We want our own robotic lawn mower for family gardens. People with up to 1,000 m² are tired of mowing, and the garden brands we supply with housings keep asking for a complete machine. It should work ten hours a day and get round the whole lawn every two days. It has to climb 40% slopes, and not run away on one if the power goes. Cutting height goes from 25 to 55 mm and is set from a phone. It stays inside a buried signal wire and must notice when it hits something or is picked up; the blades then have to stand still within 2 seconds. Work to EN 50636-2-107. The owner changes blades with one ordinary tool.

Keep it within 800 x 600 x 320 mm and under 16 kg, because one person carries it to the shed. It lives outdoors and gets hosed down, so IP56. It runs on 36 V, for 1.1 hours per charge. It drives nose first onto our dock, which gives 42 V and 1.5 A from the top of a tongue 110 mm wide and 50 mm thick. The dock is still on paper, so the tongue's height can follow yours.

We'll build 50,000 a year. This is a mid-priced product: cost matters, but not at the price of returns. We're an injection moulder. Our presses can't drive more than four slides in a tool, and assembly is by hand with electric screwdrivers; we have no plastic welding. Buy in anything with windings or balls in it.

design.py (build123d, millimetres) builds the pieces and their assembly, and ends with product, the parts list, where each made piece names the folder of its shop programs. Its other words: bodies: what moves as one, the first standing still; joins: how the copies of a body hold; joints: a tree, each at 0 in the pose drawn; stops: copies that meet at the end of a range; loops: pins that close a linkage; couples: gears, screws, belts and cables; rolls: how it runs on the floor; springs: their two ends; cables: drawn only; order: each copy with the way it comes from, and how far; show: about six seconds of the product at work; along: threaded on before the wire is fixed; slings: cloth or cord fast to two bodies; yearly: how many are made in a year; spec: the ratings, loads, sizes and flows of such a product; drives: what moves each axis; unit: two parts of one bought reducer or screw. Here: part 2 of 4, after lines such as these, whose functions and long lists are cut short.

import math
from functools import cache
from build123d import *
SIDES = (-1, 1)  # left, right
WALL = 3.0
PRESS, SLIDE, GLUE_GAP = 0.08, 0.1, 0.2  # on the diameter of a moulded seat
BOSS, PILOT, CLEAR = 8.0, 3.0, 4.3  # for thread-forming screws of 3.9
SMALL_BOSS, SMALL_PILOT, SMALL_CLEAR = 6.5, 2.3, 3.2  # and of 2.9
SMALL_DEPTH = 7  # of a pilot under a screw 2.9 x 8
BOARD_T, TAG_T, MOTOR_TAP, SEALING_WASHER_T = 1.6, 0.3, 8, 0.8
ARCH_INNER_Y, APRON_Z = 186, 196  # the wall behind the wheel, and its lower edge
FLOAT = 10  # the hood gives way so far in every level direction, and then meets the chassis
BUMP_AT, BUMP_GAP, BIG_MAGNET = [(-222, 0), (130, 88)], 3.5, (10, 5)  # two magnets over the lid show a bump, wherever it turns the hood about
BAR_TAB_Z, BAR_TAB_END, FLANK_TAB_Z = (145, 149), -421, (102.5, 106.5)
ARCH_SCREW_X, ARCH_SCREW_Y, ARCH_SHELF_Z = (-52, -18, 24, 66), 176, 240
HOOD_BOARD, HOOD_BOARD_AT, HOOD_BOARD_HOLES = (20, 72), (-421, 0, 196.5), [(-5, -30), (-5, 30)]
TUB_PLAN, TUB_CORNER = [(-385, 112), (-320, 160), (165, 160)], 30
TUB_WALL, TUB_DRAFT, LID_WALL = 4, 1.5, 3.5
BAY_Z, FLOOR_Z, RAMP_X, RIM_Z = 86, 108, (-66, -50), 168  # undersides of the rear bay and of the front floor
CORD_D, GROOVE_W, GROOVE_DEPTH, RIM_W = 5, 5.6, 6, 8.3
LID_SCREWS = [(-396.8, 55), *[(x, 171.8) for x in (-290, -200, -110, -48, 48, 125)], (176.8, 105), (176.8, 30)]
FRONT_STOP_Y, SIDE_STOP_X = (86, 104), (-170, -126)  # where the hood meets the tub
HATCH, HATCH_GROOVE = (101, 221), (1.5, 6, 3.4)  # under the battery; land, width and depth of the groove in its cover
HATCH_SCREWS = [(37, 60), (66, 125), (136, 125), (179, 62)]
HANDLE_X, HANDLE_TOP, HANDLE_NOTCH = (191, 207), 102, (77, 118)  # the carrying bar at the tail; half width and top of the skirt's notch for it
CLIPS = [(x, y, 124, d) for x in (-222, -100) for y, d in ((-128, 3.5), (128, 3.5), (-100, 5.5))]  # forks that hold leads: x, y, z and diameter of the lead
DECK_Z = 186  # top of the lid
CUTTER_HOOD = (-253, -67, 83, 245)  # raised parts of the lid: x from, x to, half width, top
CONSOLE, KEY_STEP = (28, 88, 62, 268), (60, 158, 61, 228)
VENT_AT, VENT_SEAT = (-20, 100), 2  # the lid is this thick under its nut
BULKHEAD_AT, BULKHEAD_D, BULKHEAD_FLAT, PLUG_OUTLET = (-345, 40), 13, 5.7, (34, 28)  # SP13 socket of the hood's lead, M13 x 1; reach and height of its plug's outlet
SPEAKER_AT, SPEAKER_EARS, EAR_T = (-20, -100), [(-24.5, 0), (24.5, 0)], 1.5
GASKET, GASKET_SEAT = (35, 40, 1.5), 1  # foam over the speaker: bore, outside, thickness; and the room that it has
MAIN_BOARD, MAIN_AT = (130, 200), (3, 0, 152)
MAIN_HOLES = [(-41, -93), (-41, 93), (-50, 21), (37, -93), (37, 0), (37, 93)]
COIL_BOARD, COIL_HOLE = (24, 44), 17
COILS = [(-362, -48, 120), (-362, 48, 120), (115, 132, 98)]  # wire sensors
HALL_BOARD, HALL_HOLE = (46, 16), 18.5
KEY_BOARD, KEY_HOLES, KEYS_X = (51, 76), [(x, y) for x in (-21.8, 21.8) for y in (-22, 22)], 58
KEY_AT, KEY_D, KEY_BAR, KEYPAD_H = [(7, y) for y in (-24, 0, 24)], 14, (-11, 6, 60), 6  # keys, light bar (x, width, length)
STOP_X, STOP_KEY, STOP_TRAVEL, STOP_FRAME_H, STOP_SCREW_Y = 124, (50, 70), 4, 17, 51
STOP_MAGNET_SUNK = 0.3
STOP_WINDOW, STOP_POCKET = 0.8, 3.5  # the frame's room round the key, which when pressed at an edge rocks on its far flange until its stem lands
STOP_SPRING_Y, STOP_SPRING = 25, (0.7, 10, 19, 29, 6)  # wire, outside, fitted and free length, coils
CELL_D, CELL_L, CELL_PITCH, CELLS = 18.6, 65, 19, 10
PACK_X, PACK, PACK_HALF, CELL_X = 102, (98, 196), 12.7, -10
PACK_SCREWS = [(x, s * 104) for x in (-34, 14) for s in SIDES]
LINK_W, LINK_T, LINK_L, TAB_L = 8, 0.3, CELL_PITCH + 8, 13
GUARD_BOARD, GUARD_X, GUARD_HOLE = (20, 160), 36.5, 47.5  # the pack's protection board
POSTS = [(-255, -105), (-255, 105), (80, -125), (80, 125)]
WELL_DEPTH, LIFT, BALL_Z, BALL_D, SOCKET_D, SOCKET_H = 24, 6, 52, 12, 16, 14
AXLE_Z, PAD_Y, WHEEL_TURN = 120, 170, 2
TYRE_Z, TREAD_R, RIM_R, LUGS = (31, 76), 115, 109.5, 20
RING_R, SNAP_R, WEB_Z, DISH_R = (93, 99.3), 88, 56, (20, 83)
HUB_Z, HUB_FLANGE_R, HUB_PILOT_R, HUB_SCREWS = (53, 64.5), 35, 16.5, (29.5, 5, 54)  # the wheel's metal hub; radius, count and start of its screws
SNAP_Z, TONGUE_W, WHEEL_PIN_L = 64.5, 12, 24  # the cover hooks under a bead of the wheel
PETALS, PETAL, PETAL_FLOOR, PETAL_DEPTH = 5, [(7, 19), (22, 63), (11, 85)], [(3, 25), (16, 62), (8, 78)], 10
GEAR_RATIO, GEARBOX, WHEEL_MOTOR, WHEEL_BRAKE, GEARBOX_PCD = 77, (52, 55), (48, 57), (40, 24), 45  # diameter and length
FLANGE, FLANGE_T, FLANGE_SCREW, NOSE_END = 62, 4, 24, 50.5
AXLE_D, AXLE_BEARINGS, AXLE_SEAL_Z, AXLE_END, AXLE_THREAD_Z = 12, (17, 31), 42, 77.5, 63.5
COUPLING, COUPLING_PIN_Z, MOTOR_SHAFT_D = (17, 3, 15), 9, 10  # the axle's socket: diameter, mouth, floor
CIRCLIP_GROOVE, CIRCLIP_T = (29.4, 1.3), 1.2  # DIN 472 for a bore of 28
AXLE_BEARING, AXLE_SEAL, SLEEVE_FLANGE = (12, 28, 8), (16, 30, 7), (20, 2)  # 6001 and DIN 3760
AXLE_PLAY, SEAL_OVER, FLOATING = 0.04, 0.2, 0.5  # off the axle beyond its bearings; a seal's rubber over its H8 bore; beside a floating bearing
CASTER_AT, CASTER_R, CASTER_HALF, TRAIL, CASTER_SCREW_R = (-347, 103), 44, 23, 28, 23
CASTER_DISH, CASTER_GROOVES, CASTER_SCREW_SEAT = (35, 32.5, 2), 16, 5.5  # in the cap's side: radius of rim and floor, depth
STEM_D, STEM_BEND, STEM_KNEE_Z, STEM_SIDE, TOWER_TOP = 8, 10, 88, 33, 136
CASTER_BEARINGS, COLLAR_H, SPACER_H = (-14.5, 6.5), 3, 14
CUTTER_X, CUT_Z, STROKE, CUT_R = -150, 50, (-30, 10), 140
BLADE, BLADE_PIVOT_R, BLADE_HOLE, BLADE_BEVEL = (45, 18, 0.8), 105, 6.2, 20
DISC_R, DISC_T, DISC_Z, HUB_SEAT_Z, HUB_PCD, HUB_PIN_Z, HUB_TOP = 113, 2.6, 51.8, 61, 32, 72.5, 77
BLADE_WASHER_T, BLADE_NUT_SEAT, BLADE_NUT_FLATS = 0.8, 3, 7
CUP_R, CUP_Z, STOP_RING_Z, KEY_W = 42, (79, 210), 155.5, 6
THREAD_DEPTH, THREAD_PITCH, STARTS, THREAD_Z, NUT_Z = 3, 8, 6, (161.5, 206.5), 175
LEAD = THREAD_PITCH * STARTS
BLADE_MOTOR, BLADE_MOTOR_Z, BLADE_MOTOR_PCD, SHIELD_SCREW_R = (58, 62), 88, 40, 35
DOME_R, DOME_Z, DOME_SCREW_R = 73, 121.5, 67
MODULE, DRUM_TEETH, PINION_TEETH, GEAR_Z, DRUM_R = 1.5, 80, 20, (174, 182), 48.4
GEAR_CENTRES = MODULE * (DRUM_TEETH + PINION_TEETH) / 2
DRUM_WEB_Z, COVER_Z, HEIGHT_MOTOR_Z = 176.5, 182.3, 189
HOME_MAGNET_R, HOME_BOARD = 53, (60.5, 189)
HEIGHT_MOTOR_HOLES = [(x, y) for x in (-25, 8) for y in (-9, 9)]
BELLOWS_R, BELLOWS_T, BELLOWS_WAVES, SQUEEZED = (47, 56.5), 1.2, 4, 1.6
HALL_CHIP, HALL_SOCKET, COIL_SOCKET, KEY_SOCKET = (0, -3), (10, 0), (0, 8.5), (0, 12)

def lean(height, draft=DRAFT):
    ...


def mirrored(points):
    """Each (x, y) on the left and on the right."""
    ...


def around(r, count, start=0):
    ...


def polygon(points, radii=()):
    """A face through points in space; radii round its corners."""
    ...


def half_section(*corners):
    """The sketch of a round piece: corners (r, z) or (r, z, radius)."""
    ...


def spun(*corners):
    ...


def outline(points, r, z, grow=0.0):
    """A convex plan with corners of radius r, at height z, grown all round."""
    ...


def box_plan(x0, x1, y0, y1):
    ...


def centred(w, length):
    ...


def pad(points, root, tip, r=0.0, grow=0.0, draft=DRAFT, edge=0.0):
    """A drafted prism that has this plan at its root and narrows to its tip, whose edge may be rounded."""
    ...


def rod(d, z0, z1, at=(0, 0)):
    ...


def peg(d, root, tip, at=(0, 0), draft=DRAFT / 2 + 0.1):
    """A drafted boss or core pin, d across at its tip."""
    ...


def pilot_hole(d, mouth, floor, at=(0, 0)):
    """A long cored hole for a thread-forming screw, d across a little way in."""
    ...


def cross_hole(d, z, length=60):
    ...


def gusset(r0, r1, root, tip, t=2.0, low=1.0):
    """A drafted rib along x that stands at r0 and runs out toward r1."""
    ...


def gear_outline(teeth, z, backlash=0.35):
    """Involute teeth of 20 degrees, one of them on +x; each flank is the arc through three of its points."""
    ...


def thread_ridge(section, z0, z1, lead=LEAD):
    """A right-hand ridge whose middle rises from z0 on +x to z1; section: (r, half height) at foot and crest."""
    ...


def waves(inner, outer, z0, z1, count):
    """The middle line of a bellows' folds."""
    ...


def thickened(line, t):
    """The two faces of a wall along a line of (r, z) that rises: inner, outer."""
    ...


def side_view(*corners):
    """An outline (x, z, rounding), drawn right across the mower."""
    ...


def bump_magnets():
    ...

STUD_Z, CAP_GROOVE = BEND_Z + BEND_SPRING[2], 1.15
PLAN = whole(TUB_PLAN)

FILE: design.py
BAY_TOP, FLOOR_TOP, DOME_TOP = BAY_Z + TUB_WALL, FLOOR_Z + TUB_WALL, DOME_Z + TUB_WALL
PACK_Z = BAY_TOP + PACK_HALF + 0.5  # the pack's middle
PACK_EAR = 2.5
SEAT_608, SEAT_6001, FREE_608, FREE_6001 = (22 - PRESS) / 2, (28 - PRESS) / 2, (22 + SLIDE) / 2, (28 + 0.04) / 2  # radii for a fixed and a floating bearing
KEYPAD_Z = CONSOLE[3] - LID_WALL
HATCH_PLAN, COVER_T = [(PACK_X + x, y) for x, y in centred(*HATCH)], 3.5
POST_BOARD_Z = DECK_Z - WELL_DEPTH - LID_WALL - 2  # its solder tails clear the well


def drive_place(side):
    """A drive unit's frame: z runs out along the axle from the tub's pad."""
    return Plane((0, side * PAD_Y, AXLE_Z), x_dir=(-side, 0, 0), z_dir=(0, side, 0)).location


def tub_form(depth):
    """The tub, depth under its outside."""
    step = side_view((-400, 60, 0), (RAMP_X[1] + depth / 2 + 19, 60, 0), (RAMP_X[1] + depth / 2, BAY_Z + depth, 0), (RAMP_X[0] + depth / 2, FLOOR_Z + depth, 0), (-400, FLOOR_Z + depth, 0))
    return pad(PLAN, RIM_Z + depth, BAY_Z + depth, TUB_CORNER, lean(depth, TUB_DRAFT) - depth, TUB_DRAFT) - step


@cache
def tub_body():
    """The tub before its two drive pads."""
    with BuildPart() as tub:
        add([tub_form(0), pad(PLAN, RIM_Z, RIM_Z - GROOVE_DEPTH - WALL, TUB_CORNER, RIM_W)])
        nose, (inner, outer), (tail, aside) = BAR_TAB_END + FLOAT, FRONT_STOP_Y, HATCH_SCREWS[-1]
        for s in SIDES:  # the hood's stops in front, at the sides and behind
            plans = [(nose, -378, inner, inner + WALL), (nose, -365, outer - WALL, outer), (nose, nose + WALL, inner, outer)]
            add([pad(box_plan(x0, x1, s * y0, s * y1), RIM_Z, RIM_Z - 30, draft=0.6) for x0, x1, y0, y1 in plans])
            add(pad(box_plan(*SIDE_STOP_X, s * TUB_PLAN[-1][1], s * (ARCH_INNER_Y - lean(ARCH_SHELF_Z - RIM_Z) - FLOAT)), RIM_Z, RIM_Z - 4, 2))
            arm = side_view((tail - 20, RIM_Z, 0), (tail + 6.3, RIM_Z, 0), (tail + 6.8, 120, 0), (HANDLE_X[0] - 1, HANDLE_TOP, 0), (HANDLE_X[0] + 5, HANDLE_TOP, 0), (HANDLE_X[0] + 5, BAY_Z, 0), (tail - 20, BAY_Z, 0))
            add([peg(10.6, RIM_Z, BAY_Z, (tail, s * aside)), arm & pad(box_plan(tail - 22, 210, s * aside - 2.6, s * aside + 2.6), RIM_Z, BAY_Z, draft=0.6)])
            add(peg(5.8, RIM_Z, BAY_Z + 16, (tail, s * aside)), mode=Mode.SUBTRACT)
        add(pad(box_plan(*HANDLE_X, -aside - 6, aside + 6), HANDLE_TOP, BAY_Z, edge=4))  # the carrying bar, a channel with two drains
        add([pad(box_plan(*HANDLE_X, -aside - 6, aside + 6), HANDLE_TOP, BAY_Z + 3.5, grow=-3.5), *[rod(4, BAY_Z, BAY_Z + 4, at) for at in mirrored([(sum(HANDLE_X) / 2, aside - 10)])]], mode=Mode.SUBTRACT)
        add(tub_form(TUB_WALL), mode=Mode.SUBTRACT)
        add([peg(BOSS, BAY_Z + 1, BAY_Z + 13, at) for at in mirrored(HATCH_SCREWS[:-1])])
        add([pad(HATCH_PLAN, BAY_Z, BAY_TOP, 4), *[pilot_hole(PILOT, BAY_Z, BAY_Z + (13 if x == tail else 11), (x, y)) for x, y in mirrored(HATCH_SCREWS)]], mode=Mode.SUBTRACT)
        add([peg(BOSS, RIM_Z, RIM_Z - 15, at) for at in mirrored(LID_SCREWS)])
        add([rod(PILOT, RIM_Z, RIM_Z - 12.5, at) for at in mirrored(LID_SCREWS)], mode=Mode.SUBTRACT)
        groove = pad(PLAN, RIM_Z, RIM_Z - GROOVE_DEPTH, TUB_CORNER, GROOVE_W) - pad(PLAN, RIM_Z - GROOVE_DEPTH - 1, RIM_Z + 1, TUB_CORNER, 0.15)
        add(groove, mode=Mode.SUBTRACT)
        with Locations((CUTTER_X, 0)):  # dome, guide and collar of the cutting unit
            add(spun((0, FLOOR_Z + 1), (DOME_R + 4.5, FLOOR_Z + 1), (DOME_R + 3.5, DOME_TOP, 4), (DRUM_R + 4, DOME_TOP), (DRUM_R + 3.1, DRUM_WEB_Z), (DRUM_R + 0.35, DRUM_WEB_Z), (DRUM_R - 0.15, DOME_TOP), (0, DOME_TOP)))
            add([peg(BOSS, DOME_Z + 1, DOME_Z + 13, at) for at in around(DOME_SCREW_R, 4)] + [peg(BOSS, DOME_Z + 1, COVER_Z, at) for at in around(DOME_SCREW_R, 4, 45)])
            add([Rot(0, 0, 45 + 90 * k) * pad(box_plan(DRUM_R + 2, DOME_SCREW_R - 2.5, -1.4, 1.4), DOME_Z + 1, GEAR_Z[0] - 8, draft=0.6) for k in range(4)])
            add(spun((0, FLOOR_Z - 1), (DOME_R + 1, FLOOR_Z - 1), (DOME_R, DOME_Z, 1), (CUP_R + 0.25, DOME_Z), (CUP_R + 0.25, DOME_TOP), (0, DOME_TOP)), mode=Mode.SUBTRACT)
            add(pad(centred(KEY_W + 0.5, 2 * (CUP_R + THREAD_DEPTH) + 0.6), DOME_TOP, DOME_Z), mode=Mode.SUBTRACT)
            add([rod(PILOT, DOME_Z, DOME_Z + 11, at) for at in around(DOME_SCREW_R, 4)], mode=Mode.SUBTRACT)
            add([pilot_hole(PILOT, *z, at) for at in around(DOME_SCREW_R, 4, 45) for z in ((DOME_Z, DOME_Z + 28), (COVER_Z, COVER_Z - 28))], mode=Mode.SUBTRACT)
        with Locations(*mirrored([CASTER_AT])):  # towers for two 608 bearings: the lower is pressed in, the upper floats
            add(spun((0, FLOOR_Z + 1), (14.2, FLOOR_Z + 1), (13.9, TOWER_TOP - 5), (13.5, TOWER_TOP - 5), (13.5, TOWER_TOP - 0.5), (13, TOWER_TOP), (0, TOWER_TOP)))
            add([Rot(0, 0, a) * gusset(13, 26, FLOOR_TOP, TOWER_TOP - 7) for a in (0, 90, 180, 270)])
            add(spun((0, FLOOR_Z), (11.5, FLOOR_Z), (SEAT_608, FLOOR_Z + 0.5), (SEAT_608, FLOOR_Z + 7), (10, FLOOR_Z + 7), (10.2, TOWER_TOP - 7 - FLOATING),
                     (FREE_608, TOWER_TOP - 7 - FLOATING), (FREE_608, TOWER_TOP - 0.5), (11.5, TOWER_TOP), (0, TOWER_TOP)), mode=Mode.SUBTRACT)
        with Locations(*[(MAIN_AT[0] + x, y) for x, y in MAIN_HOLES]):
            add(peg(7.4, BAY_Z + 1, MAIN_AT[2]))
            add([rod(SMALL_PILOT, MAIN_AT[2] - 13, MAIN_AT[2]), peg(4.2, BAY_Z - 1, MAIN_AT[2] - 15)], mode=Mode.SUBTRACT)
        for x, y, z in COILS:
            with Locations(*[(x, y + s * COIL_HOLE) for s in SIDES]):
                add(peg(SMALL_BOSS, z - 9.5, z))
                add(rod(SMALL_PILOT, z - 8.5, z), mode=Mode.SUBTRACT)
        for x, y, z, d in CLIPS:
            add([pad(box_plan(x - 4, x + 4, y + s * (d / 2 - 0.14), y + s * (d / 2 + 2.2)), FLOOR_Z + 1, z + d + 2, draft=0.6) for s in SIDES])
        add([pad(box_plan(-318, CUTTER_X - DOME_R + 4, y - 1.2, y + 1.2), FLOOR_Z + 1, FLOOR_TOP + 9) for y in (-34, 34)])  # floor ribs
        add([pad(box_plan(x - 1.2, x + 1.2, -140, 140), FLOOR_Z + 1, FLOOR_TOP + 8) for x in (-300, -250)])
    return tub.part


def drive_bore():
    return peg(GEARBOX[0] + 0.4, 0, -17)


def make_tub():
    with BuildPart() as tub:
        add(tub_body())
        with Locations(*[drive_place(s) for s in SIDES]):
            add([peg(GEARBOX[0] + 8.6, -13.5, 0), *[peg(BOSS + 0.4, -13.5, 0, at) for at in centred(2 * FLANGE_SCREW, 2 * FLANGE_SCREW)]])
            add([drive_bore(), *[pilot_hole(PILOT, 0, lean(y, TUB_DRAFT) - 12.3, (x, y)) for x, y in centred(2 * FLANGE_SCREW, 2 * FLANGE_SCREW)]], mode=Mode.SUBTRACT)
    return tub.part


def make_battery_cover():
    """The hatch under the rear bay; the pack is screwed onto it and comes out with it."""
    land, width, depth = HATCH_GROOVE
    with BuildPart() as cover:
        rim = pad(HATCH_PLAN, BAY_Z, BAY_Z - depth - WALL, 4, land + width + 2.5) - pad(HATCH_PLAN, BAY_Z - 10, BAY_Z, 4, -1)
        add([rim, pad(HATCH_PLAN, BAY_Z, BAY_Z - COVER_T, 4)])
        for x, y in mirrored(HATCH_SCREWS):  # ears
            inward = (min(max(x, HATCH_PLAN[0][0] - 8), HATCH_PLAN[2][0] + 8), min(max(y, HATCH_PLAN[0][1] - 8), HATCH_PLAN[2][1] + 8))
            add(pad(box_plan(min(x, inward[0]) - 6, max(x, inward[0]) + 6, min(y, inward[1]) - 6, max(y, inward[1]) + 6), BAY_Z, BAY_Z - 4, 5))
        add(pad(HATCH_PLAN, BAY_Z, BAY_Z - depth, 4, land + width) - pad(HATCH_PLAN, BAY_Z - depth, BAY_Z, 4, land), mode=Mode.SUBTRACT)
        add(pad(HATCH_PLAN, BAY_Z - 1, BAY_TOP, 4, -0.4, 2) - pad(HATCH_PLAN, BAY_TOP, BAY_Z - 2, 4, -2.6))  # the lip that centres it
        with Locations(*[(PACK_X + x, y) for x, y in PACK_SCREWS]):
            add(peg(BOSS, BAY_Z - 1, PACK_Z - PACK_EAR))
            add(pilot_hole(PILOT, PACK_Z - PACK_EAR, BAY_Z - 0.5), mode=Mode.SUBTRACT)
        add([rod(CLEAR, BAY_Z - 4, BAY_Z, at) for at in mirrored(HATCH_SCREWS)], mode=Mode.SUBTRACT)
    return cover.part


def lid_form(depth):
    """The lid's raised parts, depth under their outside."""
    body = pad(PLAN, RIM_Z + 1 - depth, DECK_Z - depth, TUB_CORNER, -0.5 - depth, 2, 5 - depth)
    return body.fuse(*[pad(box_plan(x0, x1, -half, half), DECK_Z - 6 - depth, top - depth, r, 1.5 - depth, edge=6 - depth) for (x0, x1, half, top), r in ((CUTTER_HOOD, 24), (CONSOLE, 10), (KEY_STEP, 10))])


def hall_places():
    """Hall boards, parts down, under the four posts and the hood's two magnets."""
    bumps = [Location((x, y, z - BUMP_GAP - LID_WALL - 5), (180, 0, turn)) * Pos(-HALL_CHIP[0], -HALL_CHIP[1]) for (x, y, z), turn in zip(bump_magnets(), (90, 0))]
    return [Location((*at, POST_BOARD_Z), (180, 0, 0)) for at in POSTS] + bumps


def stop_board_place():
    return Location((STOP_X, 0, KEY_STEP[3] - 9), (180, 0, 90))


def bulkhead_flat(play, z0, z1):
    return pad(box_plan(BULKHEAD_FLAT + play, BULKHEAD_D, -5, 5), z0, z1, draft=0)

@cache
def make_lid():
    floor, ceiling = DECK_Z - WELL_DEPTH, DECK_Z - LID_WALL
    with BuildPart() as lid:
        add([lid_form(0), pad(PLAN, RIM_Z, RIM_Z + LID_WALL, TUB_CORNER, RIM_W), *[peg(9, RIM_Z, RIM_Z + LID_WALL, at) for at in mirrored(LID_SCREWS)]])
        add(pad(PLAN, RIM_Z + 1, RIM_Z - 2.5, TUB_CORNER, 4.1) - pad(PLAN, RIM_Z - 3, RIM_Z + 2, TUB_CORNER, 1.6))  # the tongue that squeezes the cord
        add([lid_form(LID_WALL), *[rod(CLEAR, RIM_Z, RIM_Z + LID_WALL, at) for at in mirrored(LID_SCREWS)]], mode=Mode.SUBTRACT)
        with Locations(*POSTS):  # closed wells for the plungers
            add([peg(30.6, ceiling + 1, floor - LID_WALL), *[peg(BOSS, ceiling + 1, POST_BOARD_Z, (s * HALL_HOLE, 0)) for s in SIDES]])
            add([peg(24.6, DECK_Z, floor), *[rod(SMALL_PILOT, *z, (s * HALL_HOLE, 0)) for s in SIDES for z in ((DECK_Z - 12, DECK_Z), (POST_BOARD_Z, floor + 9))]], mode=Mode.SUBTRACT)
        with Locations((KEYS_X, 0)):
            add([rod(KEY_D + 0.6, KEYPAD_Z, CONSOLE[3], at) for at in KEY_AT], mode=Mode.SUBTRACT)
            add(Pos(KEY_BAR[0], 0) * pad(centred(*KEY_BAR[1:]), CONSOLE[3], KEYPAD_Z, 2, 0.3), mode=Mode.SUBTRACT)
            add([peg(SMALL_BOSS, KEYPAD_Z + 1, KEYPAD_Z - KEYPAD_H, at) for at in KEY_HOLES])
            add([rod(SMALL_PILOT, KEYPAD_Z - KEYPAD_H, KEYPAD_Z - KEYPAD_H + SMALL_DEPTH, at) for at in KEY_HOLES], mode=Mode.SUBTRACT)
        step = KEY_STEP[3]
        for place, top in zip([stop_board_place(), *hall_places()[4:]], (step, CUTTER_HOOD[3], DECK_Z)):
            with Locations(*[place * Pos(s * HALL_HOLE, 0) for s in SIDES]):
                add(peg(SMALL_BOSS, place.position.Z - top + 2, 0))
                add(rod(SMALL_PILOT, -SMALL_DEPTH, 0), mode=Mode.SUBTRACT)
        with Locations(*mirrored([(STOP_X, STOP_SCREW_Y)])):
            add(peg(SMALL_BOSS, step - 2, step - 11))
            add(rod(SMALL_PILOT, step - 9, step), mode=Mode.SUBTRACT)
        with Locations(*mirrored([(STOP_X, STOP_SPRING_Y)])):
            add(peg(STOP_SPRING[1] + 3, step - 1, step + 3))
            add(peg(STOP_SPRING[1] + 0.4, step + 3, step), mode=Mode.SUBTRACT)
        with Locations(SPEAKER_AT):
            add([peg(41, DECK_Z - 1, DECK_Z + 3), *[peg(SMALL_BOSS + 1, DECK_Z - 1, DECK_Z + 5.5, at) for at in SPEAKER_EARS]])
            add([peg(GASKET[0] - 2, ceiling, DECK_Z + 1), rod(GASKET[1] + 0.6, ceiling, ceiling + GASKET_SEAT)], mode=Mode.SUBTRACT)
            add([rod(SMALL_PILOT, ceiling, ceiling + SMALL_DEPTH + 0.2, at) for at in SPEAKER_EARS], mode=Mode.SUBTRACT)
            add([rod(4.6, DECK_Z + 1, DECK_Z + 3, at) for at in [(0, 0), *around(6.8, 6), *around(13.3, 12, 15)]], mode=Mode.SUBTRACT)
        with Locations(VENT_AT):
            add([rod(12.2, ceiling, DECK_Z), peg(22, ceiling, DECK_Z - VENT_SEAT), rod(14.6, DECK_Z - 0.75, DECK_Z)], mode=Mode.SUBTRACT)  # O-ring 12 x 1
        with Locations(BULKHEAD_AT):
            add([rod(BULKHEAD_D + 0.2, ceiling, DECK_Z) - bulkhead_flat(0.1, ceiling, DECK_Z), rod(16.8, ceiling, ceiling + CAP_GROOVE)], mode=Mode.SUBTRACT)  # O-ring 13 x 1.5
    return lid.part


def make_speaker_gasket():
    bore, outside, t = GASKET
    with BuildPart() as gasket:
        with BuildSketch():
            Circle(outside / 2)
            Circle(bore / 2, mode=Mode.SUBTRACT)
        extrude(amount=t)
    return gasket.part


def make_keypad():
    """A sealing mat with three keys and a light bar; the key board presses its rim against the console."""
    (x, width, length), foot = KEY_BAR, -KEYPAD_H - 0.8  # its rim is squeezed
    with BuildPart() as mat:
        add([pad(centred(36, 74), 0, foot, 4), *[peg(KEY_D, 0, 5.5, at, 2) for at in KEY_AT], Pos(x, 0) * pad(centred(width, length), 0, 3.8, 2)])
        add([pad(centred(31, 69), foot, -1.5, 2), *[peg(KEY_D - 2.4, -1.5, 3.6, at, 2) for at in KEY_AT], Pos(x, 0) * pad(centred(width - 2.4, length - 2.4), -1.5, 2, 1)], mode=Mode.SUBTRACT)
        add([peg(3.4, 3.8, 5.4 - KEYPAD_H, at, 2) for at in KEY_AT])  # pips over the switches
    return mat.part


def make_stop_frame():
    w, length = STOP_KEY
    with BuildPart() as frame:
        add([pad(centred(w, length), 0, STOP_FRAME_H, 6, STOP_POCKET + 2.5, edge=2.5), pad(centred(12, 2 * STOP_SCREW_Y + 10), 0, 3, 4)])
        add([pad(centred(w, length), 0, STOP_FRAME_H - WALL, 6, STOP_POCKET), pad(centred(w, length), STOP_FRAME_H - WALL, STOP_FRAME_H, 6, STOP_WINDOW)], mode=Mode.SUBTRACT)
        with Locations(*mirrored([(0, STOP_SCREW_Y)])):
            Hole(SMALL_CLEAR / 2)
    return frame.part


def make_stop_key():
    w, length = STOP_KEY
    catch, spring_top = STOP_FRAME_H - WALL, STOP_SPRING[2]

    def below(depth):  # its face slopes with the hood's tail
        return side_view((-40, 0, 0), (40, 0, 0), (40, 21 - depth, 0), (-40, 41 - depth, 0))

    with BuildPart() as key:
        add([pad(centred(w, length), catch - 1, 45, 6, draft=0.6) & below(0), pad(centred(w, length), catch - 2, catch, 6, 2.45)])
        fillet(key.faces().sort_by(Axis.Z)[-1].edges(), 3)
        add(pad(centred(w, length), catch - 2, 45, 6, -2.4, 0.6) & below(2.5), mode=Mode.SUBTRACT)
        (d, high), mouth = BIG_MAGNET, STOP_TRAVEL + STOP_MAGNET_SUNK
        add(peg(d + 3.6, 34, STOP_TRAVEL) & below(1))  # lands on the lid and carries the magnet
        add([peg(d + GLUE_GAP, STOP_TRAVEL, mouth + high), peg(d - 1.6, mouth + high, 34) & below(2.5)], mode=Mode.SUBTRACT)
        for s in SIDES:
            at = (0, s * STOP_SPRING_Y)
            add([peg(STOP_SPRING[1] + 0.4, 33, spring_top, at) & below(1), peg(STOP_SPRING[1] - 2, spring_top, spring_top - 3, at)])
            add(peg(5, spring_top - 3, 27.8, at), mode=Mode.SUBTRACT)
    return key.part


def cell_y(k):
    return (k - (CELLS - 1) / 2) * CELL_PITCH


def make_pack_shell():
    """Half of the battery's case, open at z = 0; the other half is the same piece turned over."""
    w, length = PACK
    floor, ends = 2 - PACK_HALF, [CELL_X + s * (CELL_L / 2 + LINK_T + 0.3) for s in SIDES]
    with BuildPart() as shell:
        add([pad(centred(w, length), 0, -PACK_HALF, 4, edge=2.5), *[pad(box_plan(x - 6, x + 6, -109.5, 109.5), 0, -PACK_EAR, 4) for x in {x for x, _ in PACK_SCREWS}]])
        add(pad(centred(w, length), 0, floor, 4, -2), mode=Mode.SUBTRACT)
        add([pad(box_plan(x - 0.9, x + 0.9, -92, 92), floor - 1, -5.5) for x in (CELL_X - 20, CELL_X + 20)])  # cradles
        add([Solid.make_cylinder(CELL_D / 2 + 0.1, 50, Plane((CELL_X - 25, cell_y(k), 0), z_dir=(1, 0, 0))) for k in range(CELLS)], mode=Mode.SUBTRACT)
        add([pad(box_plan(*sorted((x, x + s * 1.6)), cell_y(k) - 3, cell_y(k) + 3), floor - 1, -1.5) for x, s in zip(ends, SIDES) for k in range(CELLS)])  # end stops
        add([peg(3.9, floor - 1, -BOARD_T / 2, (GUARD_X, s * GUARD_HOLE)) for s in SIDES] + [rod(2.3, -1, BOARD_T / 2 - 0.1, (GUARD_X, GUARD_HOLE))])
        add([rod(CLEAR, -PACK_EAR, 0, at) for at in PACK_SCREWS], mode=Mode.SUBTRACT)
        add(pad(box_plan(GUARD_X - 3.5, GUARD_X + 3.5, -length, length), 0, -3.2, draft=10) - pad(centred(w + 20, length - 20), -5, 1), mode=Mode.SUBTRACT)  # for the lead
    return shell.part


def strip_of(length):
    with BuildPart() as link:
        with BuildSketch():
            RectangleRounded(length, LINK_W, 1.5)
            Circle(1, mode=Mode.SUBTRACT)  # takes the sense wire
        extrude(amount=LINK_T)
    return link.part


def make_cell_link():
    return strip_of(LINK_L)


def make_cell_tab():
    return strip_of(TAB_L)


def board(size, holes, d=SMALL_CLEAR):
    with BuildPart() as laminate:
        with BuildSketch():
            RectangleRounded(*size, 2)
            with Locations(*holes):
                Circle(d / 2, mode=Mode.SUBTRACT)
        extrude(amount=BOARD_T)
    return laminate.part


def make_main_board():
    return board(MAIN_BOARD, MAIN_HOLES)


def make_hall_board():
    return board(HALL_BOARD, [(s * HALL_HOLE, 0) for s in SIDES])


def make_stop_board():
    return board(HALL_BOARD, [(s * HALL_HOLE, 0) for s in SIDES])


def make_coil_board():
    return board(COIL_BOARD, mirrored([(0, COIL_HOLE)]))


def make_key_board():
    return board(KEY_BOARD, KEY_HOLES)


def make_hood_board():
    return board(HOOD_BOARD, HOOD_BOARD_HOLES)


def make_guard_board():
    return board(GUARD_BOARD, mirrored([(0, GUARD_HOLE)]), 2.5)


# ================================================================ drive units and wheels, along z from the tub's pad
TYRE_MID = sum(TYRE_Z) / 2
WHEEL_PIN_Z = HUB_Z[0] + 2.5
CIRCLIP_Z, SLEEVE_Z = (z + AXLE_BEARING[2] for z in AXLE_BEARINGS)
FACE_Z = TYRE_Z[1]
PETAL_Z = FACE_Z + 5 - PETAL_DEPTH  # where the walls of the cover's windows end


def housing_bore():
    """(r, z) from the nose inward: the seal's lead-in and H8 bore, the slide seat of the outer 6001, and the press seat and shoulder of the inner one."""
    seal, groove_end = AXLE_SEAL[1] / 2, CIRCLIP_Z + CIRCLIP_GROOVE[1]
    return [(seal + 0.4, NOSE_END), (seal, AXLE_SEAL_Z + AXLE_SEAL[2]), (seal, AXLE_SEAL_Z), (FREE_6001 + 0.4, AXLE_SEAL_Z), (FREE_6001, AXLE_SEAL_Z - 1),
            (FREE_6001, groove_end), (SEAT_6001, CIRCLIP_Z), (SEAT_6001, AXLE_BEARINGS[0]), (12.4, AXLE_BEARINGS[0])]


def make_drive_housing():
    web, (groove, width) = AXLE_BEARINGS[0] - WALL, CIRCLIP_GROOVE
    with BuildPart() as housing:
        add([pad(centred(FLANGE, FLANGE), 0, FLANGE_T, 7), peg(34.6, 1, NOSE_END)])
        with PolarLocations(0, 4):
            add(gusset(16, 30, FLANGE_T, 29, 2.6))
        revolve(half_section((0, NOSE_END), *housing_bore(), (12.4, web), (14.2, web), (14.4, 0), (0, 0)), Axis.Z, mode=Mode.SUBTRACT)
        add(rod(groove, CIRCLIP_Z, CIRCLIP_Z + width), mode=Mode.SUBTRACT)
        revolve(half_section((26.9, 0), (29.6, 0), (29.6, 1.5), (26.9, 1.5)), Axis.Z, mode=Mode.SUBTRACT)  # O-ring 54 x 2
        with GridLocations(2 * FLANGE_SCREW, 2 * FLANGE_SCREW, 2, 2):
            Hole(CLEAR / 2)
        with PolarLocations(GEARBOX_PCD / 2, 4, 45):
            Hole(4.5 / 2)
    return housing.part


def axle_profile():
    """Its outside (r, z), from the coupling to the threaded end."""
    collar, start, _ = COUPLING
    r, slim = AXLE_D / 2, (AXLE_D - AXLE_PLAY) / 2
    return [(collar / 2 - 0.5, start), (collar / 2, start + 0.5), (collar / 2, AXLE_BEARINGS[0]), (r, AXLE_BEARINGS[0]), (r, SLEEVE_Z - 1), (slim, SLEEVE_Z), (slim, AXLE_THREAD_Z - 0.7), (slim - 0.4, AXLE_THREAD_Z),
            (4, AXLE_THREAD_Z), (4, AXLE_END - 0.6), (3.4, AXLE_END)]


def make_axle():
    _, start, floor = COUPLING
    with BuildPart() as axle:
        revolve(half_section((0, floor), (MOTOR_SHAFT_D / 2 + 0.02, floor), (MOTOR_SHAFT_D / 2 + 0.02, start), *axle_profile(), (0, AXLE_END)), Axis.Z)
        add([cross_hole(4, COUPLING_PIN_Z), cross_hole(4, WHEEL_PIN_Z)], mode=Mode.SUBTRACT)
    return axle.part


def sleeve_profile():
    """Its outside (r, z), from the bearing to the hub."""
    r, (flange, t) = AXLE_SEAL[0] / 2, SLEEVE_FLANGE
    return [(r - 0.5, SLEEVE_Z), (r, SLEEVE_Z + 1.5), (r, HUB_Z[0] - t), (flange / 2, HUB_Z[0] - t), (flange / 2, HUB_Z[0])]


def make_seal_sleeve():
    """The seal runs on it. The wheel's nut clamps hub, sleeve, inner rings and spacer against the axle's collar."""
    with BuildPart() as sleeve:
        revolve(half_section((AXLE_D / 2, SLEEVE_Z), *sleeve_profile(), (AXLE_D / 2, HUB_Z[0])), Axis.Z)
    return sleeve.part


def pin_slot():
    """Where the hub takes the axle's cross pin."""
    return pad(centred(WHEEL_PIN_L + 1.6, 4.6), HUB_Z[0], WHEEL_PIN_Z + 2.5, 1.2, draft=4, edge=0.7)


def make_wheel_hub():
    (low, high), bore, pilot_top = HUB_Z, AXLE_D / 2, WEB_Z + 3.5
    with BuildPart() as hub:
        revolve(half_section((0, low), (HUB_FLANGE_R, low), (HUB_FLANGE_R - 0.2, WEB_Z), (HUB_PILOT_R, WEB_Z), (HUB_PILOT_R - 0.15, pilot_top - 0.5), (HUB_PILOT_R - 0.65, pilot_top), (14.2, pilot_top), (13.8, WEB_Z, 0.8),
                             (10.5, WEB_Z, 0.8), (10, high), (0, high)), Axis.Z)
        add(pad(centred(WHEEL_PIN_L + 6, 9.4), WEB_Z - 1, pilot_top + 1, 2, draft=4))
        add([pin_slot(), pad(box_plan(HUB_FLANGE_R - 0.6, HUB_FLANGE_R + 5, -10, 10), WEB_Z, low, draft=2)], mode=Mode.SUBTRACT)  # and a flat for the gate
        revolve(half_section((0, low), (bore + 0.5, low), (bore, low + 0.5), (bore, high), (0, high)), Axis.Z, mode=Mode.SUBTRACT)
        add([peg(CLEAR, low, WEB_Z, at, 5.5) for at in around(*HUB_SCREWS)], mode=Mode.SUBTRACT)
    return hub.part


@cache
def make_wheel():
    back, seat, dish, (near, far) = TYRE_Z[0] + 1, FACE_Z - 3, PETAL_Z - 0.2, DISH_R  # the dish shows through the cover's windows
    with BuildPart() as wheel:
        revolve(half_section(
            (HUB_PILOT_R + 0.5, WEB_Z), (near + 2.7, WEB_Z), (near + WALL, dish - WALL), (far - WALL, dish - WALL), (far - 2.7, WEB_Z), (SNAP_R + 2.7, WEB_Z, 3),
            (SNAP_R + 3, seat - 3), (RING_R[1] + 3.5, seat - 3), (RING_R[1] + 3.6, FACE_Z - 3), (RIM_R - 3.4, FACE_Z - 3),
            (RIM_R - 2.7, back), (RIM_R + 0.2, back), (RIM_R - 0.3, FACE_Z), (RING_R[1] + 0.7, FACE_Z), (RING_R[1] + 0.6, seat), (SNAP_R + 0.1, seat),
            (SNAP_R, SNAP_Z + 4), (SNAP_R - 0.5, SNAP_Z + 1), (SNAP_R - 0.5, SNAP_Z), (SNAP_R + 0.1, SNAP_Z - 0.5), (SNAP_R + 0.05, WEB_Z + 3.5),  # the bead that catches the cover
            (far + 0.3, WEB_Z + 3.5), (far, dish, 1), (near, dish, 1), (near - 0.3, WEB_Z + 3.5), (HUB_PILOT_R + 0.05, WEB_Z + 3.5), (HUB_PILOT_R + 0.1, WEB_Z + 0.5)), Axis.Z)
        # Behind the cover
        with PolarLocations(0, 10, 18):
            add(Solid.make_loft([outline(box_plan(r, RIM_R - 1.5, -t, t), 0, z).outer_wire() for r, t, z in ((HUB_FLANGE_R, 1.3, WEB_Z + 1), (70, 1.05, back + 3))], ruled=True))
            add([pad(box_plan(*span, -1.5, 1.5), top, WEB_Z + 0.5, draft=0.7) for span, top in (((SNAP_R + 1.5, RIM_R - 1.5), seat), ((near + 1.5, far - 1.5), dish - 1))])
        with Locations(*around(*HUB_SCREWS)):
            add(peg(BOSS, dish - 1, WEB_Z))
            add(pilot_hole(PILOT, WEB_Z, dish - WALL), mode=Mode.SUBTRACT)
    return wheel.part


def make_tread():
    """Moulded onto the wheel: two staggered rows of lugs."""
    back, front = TYRE_Z
    with BuildPart() as tread:
        revolve(half_section((RIM_R + 0.2, back + 1), (RIM_R - 2, back + 1), (RIM_R - 2, back), (TREAD_R - 0.4, back), (TREAD_R, TYRE_MID), (TREAD_R - 0.4, front - 2), (RIM_R + 1.5, front - 2), (RIM_R + 1.3, front), (RIM_R - 0.3, front)), Axis.Z)
        for end, start in ((front, 0), (back, 180 / LUGS)):
            lug = [polygon([(RIM_R + 1, -3.6 + g, z), (AXLE_Z - g, -1.2 + g, z), (AXLE_Z - g, 1.2 - g, z), (RIM_R + 1, 3.6 - g, z)]).outer_wire() for z, g in ((TYRE_MID, 0), (end, 0.3))]
            with PolarLocations(0, LUGS, start):
                add(Solid.make_loft(lug, ruled=True))
    return tread.part


def petal(grow):
    """A window of the wheel cover, along +y."""
    rings = [outline([(s * x, y) for s, half in ((1, plan), (-1, plan[::-1])) for x, y in half], 2, z, grow).outer_wire() for plan, z in ((PETAL, FACE_Z + 5), (PETAL_FLOOR, PETAL_Z))]
    return Solid.make_loft(rings, ruled=True)


def make_wheel_cover():
    t, edge = 2.4, RING_R[0]
    face = [(0, FACE_Z + 5), (24, FACE_Z + 4.8), (25, FACE_Z + 4.2), (67, FACE_Z + 3.6), (edge, FACE_Z + 1.2)]
    with BuildPart() as cover:
        revolve(half_section(*face, (edge, FACE_Z - 1), (SNAP_R - 2.6, FACE_Z - 1), (SNAP_R - 2.7, FACE_Z - 0.5), (67, FACE_Z + 3.6 - t), (0, FACE_Z + 5 - t)), Axis.Z)
        tongues = spun((SNAP_R - 2.6, FACE_Z - 1), (SNAP_R - 0.55, FACE_Z - 1), (SNAP_R - 0.55, SNAP_Z - 0.05), (SNAP_R, SNAP_Z - 0.5), (SNAP_R, SNAP_Z - 1.2), (SNAP_R - 1, SNAP_Z - 3.8), (SNAP_R - 2.4, SNAP_Z - 3.8))
        with PolarLocations(0, 4):  # four tongues with hooks
            add(tongues & pad(box_plan(0, edge, -TONGUE_W / 2, TONGUE_W / 2), FACE_Z, WEB_Z))
        behind = spun((0, WEB_Z), (edge, WEB_Z), (edge, FACE_Z), (67, FACE_Z + 2.4), (0, FACE_Z + 3.6))
        with PolarLocations(0, PETALS):
            add(petal(2.4) & behind)
            add(petal(0), mode=Mode.SUBTRACT)
    return cover.part


def make_wheel_ring():
    inner, outer = RING_R
    with BuildPart() as ring:
        revolve(half_section((inner - 3, FACE_Z - 3), (outer, FACE_Z - 3), (outer - 0.1, FACE_Z + 0.4), (outer - 2, FACE_Z + 1.2), (inner + 0.7, FACE_Z + 1.2), (inner + 0.6, FACE_Z - 1.05), (inner - 3, FACE_Z - 1.05)), Axis.Z)
    return ring.part


# ================================================================ casters
STEM_TOP, STEM_TIP = TOWER_TOP - 0.5, CASTER_BEARINGS[0] + 0.5  # short of the rings, which the washers clamp
STEM_PIN_Z = FLOOR_Z - COLLAR_H - 1.5
HUB_PIN_Y = CASTER_BEARINGS[1] + 7 + COLLAR_H + 1.5
STEM_PATH = [(0, 0, STEM_TOP), (0, 0, STEM_KNEE_Z), (0, STEM_SIDE, STEM_KNEE_Z), (TRAIL, STEM_SIDE, CASTER_R), (TRAIL, STEM_TIP, CASTER_R)]
STEM_TAP, COLLAR_BORE, COLLAR_D = 12, STEM_D + 0.15, 12.2


def make_caster_stem():
    with BuildPart() as stem:
        with BuildLine() as path:
            FilletPolyline(*STEM_PATH, radius=STEM_BEND)
        with BuildSketch(Plane.XY.offset(STEM_TOP)):
            Circle(STEM_D / 2)
        sweep(path=path.wire())
        add([rod(4, STEM_TOP - STEM_TAP, STEM_TOP), Rot(0, 0, 90) * cross_hole(3, STEM_PIN_Z, 12)], mode=Mode.SUBTRACT)
        with Locations(Location((TRAIL, 0, CASTER_R), (-90, 0, 0))):
            add([rod(4, STEM_TIP, STEM_TIP + STEM_TAP), cross_hole(3, HUB_PIN_Y, 12)], mode=Mode.SUBTRACT)
    return stem.part


def caster_tread(way, depth=0):
    """Half of the tread's section, from the middle to the side."""
    return [(CASTER_R - 0.6 - depth, way * (11 - depth / 5), 24 - depth), (CASTER_R - 6 - depth * 0.6, way * (CASTER_HALF - depth), 4.5 - depth)]


def caster_groove(way):
    return pad(box_plan(CASTER_R - 0.9, CASTER_R + 2, -1.4, 1.4), way * 14, 0)


def make_caster_hub():
    """The half that carries two 608 bearings: the first floats, the second is pressed in. z is its axle."""
    (first, second), tip = CASTER_BEARINGS, CASTER_SCREW_SEAT + WALL - CASTER_HALF
    with BuildPart() as hub:
        revolve(half_section((CASTER_R - 3, -2), (CASTER_R - 2, -2), (CASTER_R - 2, 0), (CASTER_R, 0), *caster_tread(1), (17, CASTER_HALF), (15, second + 7), (11.4, second + 7), (SEAT_608, second + 6.6), (SEAT_608, second), (10, second),
                             (10.15, first + 7 + FLOATING), (FREE_608, first + 7 + FLOATING), (FREE_608, first + 0.4), (11.4, first), (13.6, first), (13.9, second + 4), (17.4, second + 4), (19.4, CASTER_HALF - WALL),
                             *caster_tread(1, WALL)[::-1], (CASTER_R - 3, 0)), Axis.Z)
        with PolarLocations(CASTER_SCREW_R, 3, 90):
            add(peg(BOSS, CASTER_HALF - 2, tip))
            add([peg(PILOT - 0.1, tip, tip + 12), peg(3.8, CASTER_HALF + 1, tip + 14)], mode=Mode.SUBTRACT)
        with PolarLocations(0, CASTER_GROOVES, 180 / CASTER_GROOVES):
            add(caster_groove(1), mode=Mode.SUBTRACT)
    return hub.part


def make_caster_cap():
    side, (rim_r, floor_r, depth) = -CASTER_HALF, CASTER_DISH
    seat = side + CASTER_SCREW_SEAT
    with BuildPart() as cap:
        revolve(half_section((CASTER_R, 0), *caster_tread(-1), (rim_r - 0.6, side), (floor_r, side + depth, 2), (3, side), (0, side), (0, side + WALL), (floor_r + 1, side + depth + WALL),
                             (CASTER_R - 7, side + depth + WALL), caster_tread(-1, WALL)[0], (CASTER_R - 3, -2.2), (CASTER_R - 1.8, -2.2), (CASTER_R - 1.8, 0)), Axis.Z)
        with PolarLocations(CASTER_SCREW_R, 3, 90):  # wells for the three screws
            add(peg(13, side + WALL, seat + WALL))
            add([peg(9, side, seat), rod(CLEAR, side, seat + WALL)], mode=Mode.SUBTRACT)
        with PolarLocations(0, CASTER_GROOVES, 180 / CASTER_GROOVES):
            add(caster_groove(-1), mode=Mode.SUBTRACT)
    return cap.part


def make_stem_collar():
    with BuildPart() as collar:
        revolve(half_section(*box_plan(COLLAR_BORE / 2, COLLAR_D / 2, 0, COLLAR_H)), Axis.Z)
    return collar.part


def make_dust_cap():
    r = 13  # stretches over the tower
    with BuildPart() as cap:
        revolve(half_section((r + 0.6, -5), (r + 2.2, -5), (r + 2, 8.5, 3), (0, 8.5), (0, 6.7), (r - 0.2, 6.7, 1), (r, -0.6), (r, -3.5)), Axis.Z)
    return cap.part


# ================================================================ cutting unit; x and y from its axis
CUP_FLOOR = CUP_Z[0]
FLANK = math.tan(math.radians(30))
SHIELD_TOP = CUP_FLOOR - SQUEEZED
BELLOWS_LINE = waves(*BELLOWS_R, CUP_FLOOR + 1, DOME_Z - 4, BELLOWS_WAVES)
PIN_SHOULDER, PIN_HEAD, PIN_SOCKET = 1.4, (10, 2.2), (2.5, 1.7)
SEAL_BORE = 22  # H8 for a DIN 3760 seal
PINION_PHASE = 180 / PINION_TEETH


@cache
def cup_body():
    """The motor cup before its thread, keys and stop ring."""
    top = CUP_Z[1]
    with BuildPart() as cup:
        revolve(half_section((SEAL_BORE / 2, CUP_FLOOR + 1.2), (SEAL_BORE / 2 + 0.4, CUP_FLOOR), (CUP_R, CUP_FLOOR), (CUP_R, top), (CUP_R - 2.4, top), (CUP_R - 3.7, CUP_FLOOR + WALL), (14.1, CUP_FLOOR + WALL), (14, BLADE_MOTOR_Z), (SEAL_BORE / 2, BLADE_MOTOR_Z)), Axis.Z)  # the bore takes the seal and the motor's pilot
        with PolarLocations(BLADE_MOTOR_PCD / 2, 4):
            add(peg(9.5, CUP_FLOOR + 1, BLADE_MOTOR_Z))
            add(rod(4.5, CUP_FLOOR, BLADE_MOTOR_Z), mode=Mode.SUBTRACT)
        with PolarLocations(SHIELD_SCREW_R, 4, 45):
            add(peg(BOSS, CUP_FLOOR + 1, CUP_FLOOR + 13))
            add(rod(PILOT, CUP_FLOOR, CUP_FLOOR + 11), mode=Mode.SUBTRACT)
    return cup.part


def make_motor_cup():
    crest = CUP_R + THREAD_DEPTH
    with BuildPart() as cup:
        add(cup_body())
        revolve(half_section((CUP_R - 1, STOP_RING_Z), (crest + 0.2, STOP_RING_Z), (crest + 0.2, STOP_RING_Z + 2.3), (CUP_R - 1, STOP_RING_Z + 2.6)), Axis.Z)
        with PolarLocations(0, 2, 90):
            add(pad([(CUP_R - 1, -KEY_W / 2), (crest, 0.1 - KEY_W / 2), (crest, KEY_W / 2 - 0.1), (CUP_R - 1, KEY_W / 2)], CUP_FLOOR + 26, STOP_RING_Z + 1, draft=0))
        ridge = thread_ridge(((CUP_R - 0.5, 0.8 + FLANK * (THREAD_DEPTH + 0.5)), (crest, 0.8)), THREAD_Z[0] - THREAD_PITCH, THREAD_Z[1] + THREAD_PITCH)
        with PolarLocations(0, STARTS):  # each start rises from the stop ring and runs out in a chamfer
            add(ridge & spun((0, STOP_RING_Z + 1), (crest + 1, STOP_RING_Z + 1), (crest + 1, CUP_Z[1] - 5.2), (CUP_R - 1, CUP_Z[1] - 0.2), (0, CUP_Z[1] - 0.2)))
    return cup.part


NUT_SPAN = 40  # degrees that each segment of the drum's thread covers
NUT_TURN = (NUT_Z - THREAD_Z[0] - THREAD_PITCH / 2) / LEAD * 360  # where the middle of one lies


def make_height_drum():
    bore, (low, high), rim_r = CUP_R + THREAD_DEPTH + 0.4, GEAR_Z, MODULE * DRUM_TEETH / 2 - 4.5
    rise = LEAD * NUT_SPAN / 360
    land = THREAD_PITCH / 2 - 0.8 - FLANK * (THREAD_DEPTH - 0.4) - 0.2
    with BuildPart() as drum:
        extrude(gear_outline(DRUM_TEETH, low), high - low, dir=(0, 0, 1))
        add(rod(2 * rim_r, low, high), mode=Mode.SUBTRACT)
        revolve(half_section((bore + 0.1, low - 7), (DRUM_R - 0.1, low - 7), (DRUM_R, DRUM_WEB_Z), (rim_r + 1, DRUM_WEB_Z), (rim_r + 1, DRUM_WEB_Z + WALL), (DRUM_R, DRUM_WEB_Z + WALL), (DRUM_R - 0.1, high + 4), (bore + 0.1, high + 4), (bore, NUT_Z)), Axis.Z)
        with PolarLocations(0, STARTS, NUT_TURN - NUT_SPAN / 2):
            add(thread_ridge(((CUP_R + 0.4, land), (bore + 0.6, land + FLANK * (THREAD_DEPTH + 0.6))), NUT_Z - rise / 2, NUT_Z + rise / 2))
        add(rod(8.4, DRUM_WEB_Z + 1, high, (HOME_MAGNET_R, 0)))
        add(rod(5 - PRESS, high - 3, high, (HOME_MAGNET_R, 0)), mode=Mode.SUBTRACT)
    return drum.part


def make_pinion():
    low, high = GEAR_Z
    with BuildPart() as pinion:
        extrude(gear_outline(PINION_TEETH, low), high - low, dir=(0, 0, 1))
        for z0, z1 in ((low, low + 2.5), (high - 2.5, high)):
            revolve(half_section(*box_plan(5.6, 10.6, z0, z1)), Axis.Z, mode=Mode.SUBTRACT)
        add(rod(6.08, low, high) - pad(box_plan(2.54, 6, -6, 6), low - 1, high + 1, draft=0), mode=Mode.SUBTRACT)  # for the height motor's shaft of 6 with its flat of 5.5
    return pinion.part


def height_motor_place():
    return Plane((-GEAR_CENTRES, 0, HEIGHT_MOTOR_Z), x_dir=(0, -1, 0), z_dir=(0, 0, -1)).location


def make_gear_cover():
    top, stop = COVER_Z + WALL, CUP_Z[1] + STROKE[1]
    platform = box_plan(-GEAR_CENTRES - 17, -GEAR_CENTRES + 17, -16, 33)
    with BuildPart() as cover:
        revolve(half_section((DRUM_R + 0.4, COVER_Z), (DOME_R, COVER_Z), (DOME_R, top), (DRUM_R + 3.2, top), (DRUM_R + 2.6, stop + WALL, 4), (30, stop + WALL), (30, stop), (DRUM_R - 0.15, stop, 1)), Axis.Z)  # its ceiling stops the cup
        add(pad(platform, COVER_Z, HEIGHT_MOTOR_Z, 4, 2.5))
        add(pad(platform, COVER_Z, HEIGHT_MOTOR_Z - WALL, 4, -0.5), mode=Mode.SUBTRACT)
        with Locations(height_motor_place()):
            add([rod(11, 0, WALL), *[rod(3.4, 0, WALL, at) for at in HEIGHT_MOTOR_HOLES]], mode=Mode.SUBTRACT)
        add([rod(CLEAR, COVER_Z, top, at) for at in around(DOME_SCREW_R, 4, 45)], mode=Mode.SUBTRACT)
        with Locations(*mirrored([(HOME_BOARD[0], HALL_HOLE)])):
            add(peg(SMALL_BOSS, top - 1, HOME_BOARD[1]))
            add(rod(SMALL_PILOT, COVER_Z, HOME_BOARD[1]), mode=Mode.SUBTRACT)
    return cover.part

def make_bellows():
    inner, outer = thickened(BELLOWS_LINE, BELLOWS_T)
    r0, r1 = BELLOWS_R[0] - BELLOWS_T / 2, BELLOWS_R[0] + BELLOWS_T / 2
    low, high = SHIELD_TOP - 0.2, DOME_Z + 0.2  # both lips are 2 thick, and are squeezed
    with BuildPart() as bellows:
        revolve(half_section((CUP_R - 3, low), (r1 + 0.4, low), (r1 + 0.4, CUP_FLOOR + 0.6), *outer[1:-1], (r1 + 0.4, DOME_Z - 3.6), (r1 + 0.4, high - 2), (DOME_SCREW_R - 4, high - 2), (DOME_SCREW_R - 4, high),
                             (r0, high), (r0, DOME_Z - 4.3), *inner[-2:0:-1], (r0, CUP_FLOOR + 1.4), (r0, low + 2), (CUP_R - 3, low + 2)), Axis.Z)
    return bellows.part


def make_clamp_ring():
    with BuildPart() as ring:
        revolve(half_section((BELLOWS_R[1] + 2, DOME_Z - 4), (DOME_R - 1.5, DOME_Z - 4), (DOME_R - 1.4, DOME_Z), (DOME_SCREW_R - 3.6, DOME_Z), (DOME_SCREW_R - 3.6, DOME_Z - SQUEEZED), (BELLOWS_R[1] + 2, DOME_Z - SQUEEZED)), Axis.Z)
        add([rod(CLEAR, DOME_Z - 4, DOME_Z, at) for at in around(DOME_SCREW_R, 8)], mode=Mode.SUBTRACT)
    return ring.part


def make_shield():
    under_side, edge = SHIELD_TOP - 2.6, CUT_R + 7
    with BuildPart() as shield:
        revolve(half_section((26, under_side), (66, under_side, 20), (edge - 8, CUT_Z + 14, 4), (edge - 2.6, CUT_Z + 2), (edge, CUT_Z + 2), (edge - 6, CUT_Z + 16.4, 6.6), (66.2, SHIELD_TOP, 22.6), (CUP_R - 3.4, SHIELD_TOP), (CUP_R - 3.4, CUP_FLOOR), (26, CUP_FLOOR)), Axis.Z)
        add([rod(CLEAR, under_side, CUP_FLOOR, at) for at in around(SHIELD_SCREW_R, 4, 45)], mode=Mode.SUBTRACT)
    return shield.part


def hub_profile():
    """Its outside (r, z), from the pilot that centres the disc to the top."""
    return [(6.5, HUB_SEAT_Z - 3), (7, HUB_SEAT_Z - 2.5), (7, HUB_SEAT_Z), (21, HUB_SEAT_Z), (21, HUB_SEAT_Z + 7), (8, HUB_SEAT_Z + 7), (8, HUB_TOP - 0.5), (7.5, HUB_TOP)]


def make_disc_hub():
    with BuildPart() as hub:
        revolve(half_section((4, HUB_SEAT_Z - 3), *hub_profile(), (4, HUB_TOP)), Axis.Z)
        add([cross_hole(3, HUB_PIN_Z), *[rod(4, HUB_SEAT_Z, HUB_SEAT_Z + 7, at) for at in around(HUB_PCD / 2, 3, 90)]], mode=Mode.SUBTRACT)
    return hub.part


def make_blade_disc():
    t, low, top = DISC_T, HUB_SEAT_Z - 3.5, DISC_Z + 6
    with BuildPart() as disc:
        revolve(half_section((7.05, low), (40, low, 20), (84, DISC_Z, 20), (DISC_R - 1, DISC_Z), (DISC_R, DISC_Z + 1), (DISC_R + 0.1, top), (DISC_R - 1.7, top), (DISC_R - 1.8, DISC_Z + t), (84.2, DISC_Z + t, 16), (40.2, HUB_SEAT_Z, 24), (7.05, HUB_SEAT_Z)), Axis.Z)
        with PolarLocations(0, 6):
            add(pad(box_plan(44, DISC_R - 1, -0.9, 0.9), DISC_Z + t - 1, top - 0.5) - spun((0, 40), (84, 40), (84, DISC_Z + 1.5), (40, low + 1.5), (0, low + 1.5)))
        with PolarLocations(BLADE_PIVOT_R, 3):  # each lock nut is pressed into a pocket
            add(pad(box_plan(-6.4, DISC_R - BLADE_PIVOT_R - 0.8, -5.8, 5.8), DISC_Z + 1, top, 1))
            add([pad(around((BLADE_NUT_FLATS - PRESS) / math.sqrt(3), 6), DISC_Z + BLADE_NUT_SEAT, top, draft=0), rod(4.1, DISC_Z, top)], mode=Mode.SUBTRACT)
        add([rod(4.5, low, HUB_SEAT_Z, at) for at in around(HUB_PCD / 2, 3, 90)], mode=Mode.SUBTRACT)
    return disc.part


BLADE_TIP = round(math.sqrt(CUT_R**2 - (BLADE[1] / 2) ** 2) - BLADE_PIVOT_R, 1)  # from its pin


def make_blade():
    length, width, t = BLADE
    run = t / math.tan(math.radians(BLADE_BEVEL))
    with BuildPart() as blade:
        with BuildSketch():
            with Locations((BLADE_TIP - length / 2, 0)):
                RectangleRounded(length, width, 0.5)
            Circle(BLADE_HOLE / 2, mode=Mode.SUBTRACT)
        extrude(amount=t)
        for s in SIDES:  # both long edges cut, since the disc reverses
            extrude(polygon([(-length, s * width / 2, 0), (-length, s * width / 2, t), (-length, s * (width / 2 - run), t)]), 2 * length, dir=(1, 0, 0), mode=Mode.SUBTRACT)
    return blade.part


def blade_pin_profile(shank=4.0):
    """Head, journal and M4 shank (r, z). The journal's top lies on z = 0 and is drawn up against a steel washer, so that the blade swings freely over the head."""
    r, end = PIN_HEAD[0] / 2, -PIN_SHOULDER - PIN_HEAD[1]
    return [(0, end), (r - 1.5, end), (r, end + 1.2), (r, -PIN_SHOULDER), (3, -PIN_SHOULDER), (3, 0), (shank / 2, 0), (shank / 2, 10.5), (shank / 2 - 0.5, 11), (0, 11)]


def make_blade_pin():
    with BuildPart() as pin:
        revolve(half_section(*blade_pin_profile()), Axis.Z)
        with BuildSketch(Plane.XY.offset(blade_pin_profile()[0][1])):
            RegularPolygon(PIN_SOCKET[0] / 2, 6, major_radius=False)
        extrude(amount=PIN_SOCKET[1], mode=Mode.SUBTRACT)
    return pin.part


# ================================================================ bought parts
def screw(d, length, head, high, drive, point=0.5, dome=0.35):
    """Its head stands on z = 0; drive is the width of its socket."""
    with BuildPart() as part:
        revolve(half_section((0, -length), (max(d / 2 - point, 0.4), -length), (d / 2, point - length), (d / 2, 0), (head / 2, 0), (head / 2, high, dome * high), (0, high)), Axis.Z)
        with BuildSketch(Plane.XY.offset(high)):
            RegularPolygon(drive / 2, 6, major_radius=False)
        extrude(amount=-0.55 * high, mode=Mode.SUBTRACT)
    return part.part


def tapping_screw(length):
    return screw(3.9, length, 7.4, 3.2, 3, 3.1, 0.5)


def small_tapping_screw(length):
    return screw(2.9, length, 5.5, 2.4, 2.2, 2.3, 0.5)


def cap_screw(length):
    return screw(4, length, 7, 4, 3, dome=0.1)


def nut(d, flats, high, collar=0.0):
    with BuildPart() as part:
        with BuildSketch():
            RegularPolygon(flats / 2, 6, major_radius=False)
        extrude(amount=high)
        add(spun((0, 0), (flats / 2, 0), (0.6 * flats, 0.058 * flats), (0.6 * flats, high - 0.058 * flats), (flats / 2, high), (0, high)), mode=Mode.INTERSECT)
        if collar:
            add(spun((0, high), (0.47 * flats, high), (0.4 * flats, high + collar), (0, high + collar)))
        Hole(d / 2)
    return part.part


def ring(bore, outside, high):
    with BuildPart() as part:
        revolve(half_section(*box_plan(bore / 2, outside / 2, 0, high)), Axis.Z)
    return part.part


def bearing_ring(bore, outside, high):
    with BuildPart() as part:
        add(ring(bore, outside, high))
        chamfer(part.edges().filter_by(GeomType.CIRCLE), 0.3)
    return part.part


def disc_of(d, high):
    with BuildPart() as part:
        add(rod(d, 0, high))
    return part.part


def spring_pin(d, length):
    """One end lies on z = 0, and it runs down."""
    with BuildPart() as pin:
        with Locations((0, 0, -length / 2)):
            Cylinder(d / 2, length)
            chamfer(pin.edges().filter_by(GeomType.CIRCLE), 0.15 * d + 0.15, 0.1 * d)
            Cylinder(0.3 * d, length, mode=Mode.SUBTRACT)
        with Locations((0, -d / 2, -length / 2)):
            Box(0.12 * d, d, length, mode=Mode.SUBTRACT)
    return pin.part


def shaft_seal(shaft, outside, width=7):
    """Its closed side lies on z = 0."""
    r, room = shaft / 2, (outside + SEAL_OVER - shaft) / 2
    case = [(0.93, 0), (1, 0.1), (1, 0.9), (0.93, 1), (0.76, 1), (0.72, 0.95), (0.72, 0.28)]
    lip = [(0.3, 0.28), (0.25, 0.42), (0.3, 0.56), (0.36, 0.8), (0.3, 0.95), (0.23, 0.95), (0, 0.72), (0.205, 0.28), (0.22, 0)]
    with BuildPart() as seal:
        revolve(half_section(*[(r + a * room, b * width) for a, b in case], *[(r + a * width, b * width) for a, b in lip]), Axis.Z)
    return seal.part


def solder_tag(hole, outside, reach, width, eye):
    with BuildPart() as tag:
        with BuildSketch():
            Circle(outside / 2)
            with Locations((reach / 2, 0)):
                SlotCenterToCenter(reach, width)
            Circle(hole / 2, mode=Mode.SUBTRACT)
            with Locations((reach, 0)):
                Circle(eye / 2, mode=Mode.SUBTRACT)
        extrude(amount=TAG_T)
    return tag.part


def make_circlip():
    outer = CIRCLIP_GROOVE[0] / 2
    with BuildPart() as clip:
        with BuildSketch():
            Circle(outer)
            with Locations((0, -0.6)):
                Circle(outer - 2.3, mode=Mode.SUBTRACT)
            with Locations((0, -outer + 1.5)):
                Rectangle(13.4, 7)
            Circle(outer, mode=Mode.INTERSECT)
            Rectangle(5.4, 2 * outer, align=(Align.CENTER, Align.MAX), mode=Mode.SUBTRACT)
            with Locations((-4.7, -11.3), (4.7, -11.3)):
                Circle(1, mode=Mode.SUBTRACT)
        extrude(amount=CIRCLIP_T)
    return clip.part


def o_ring(bore, cord):
    with BuildPart() as seal:
        Torus((bore + cord) / 2, cord / 2)
    return seal.part


def foam_cord(path):
    with BuildPart() as cord:
        with BuildSketch(Plane(path @ 0, z_dir=path % 0)):
            Circle(CORD_D / 2)
        sweep(path=path)
    return cord.part


def make_lid_cord():
    return foam_cord(outline(PLAN, TUB_CORNER, RIM_Z - GROOVE_DEPTH + CORD_D / 2, GROOVE_W / 2).outer_wire())


def make_hatch_cord():
    land, width, depth = HATCH_GROOVE
    return foam_cord(outline(HATCH_PLAN, 4, BAY_Z - depth + CORD_D / 2, land + width / 2).outer_wire())
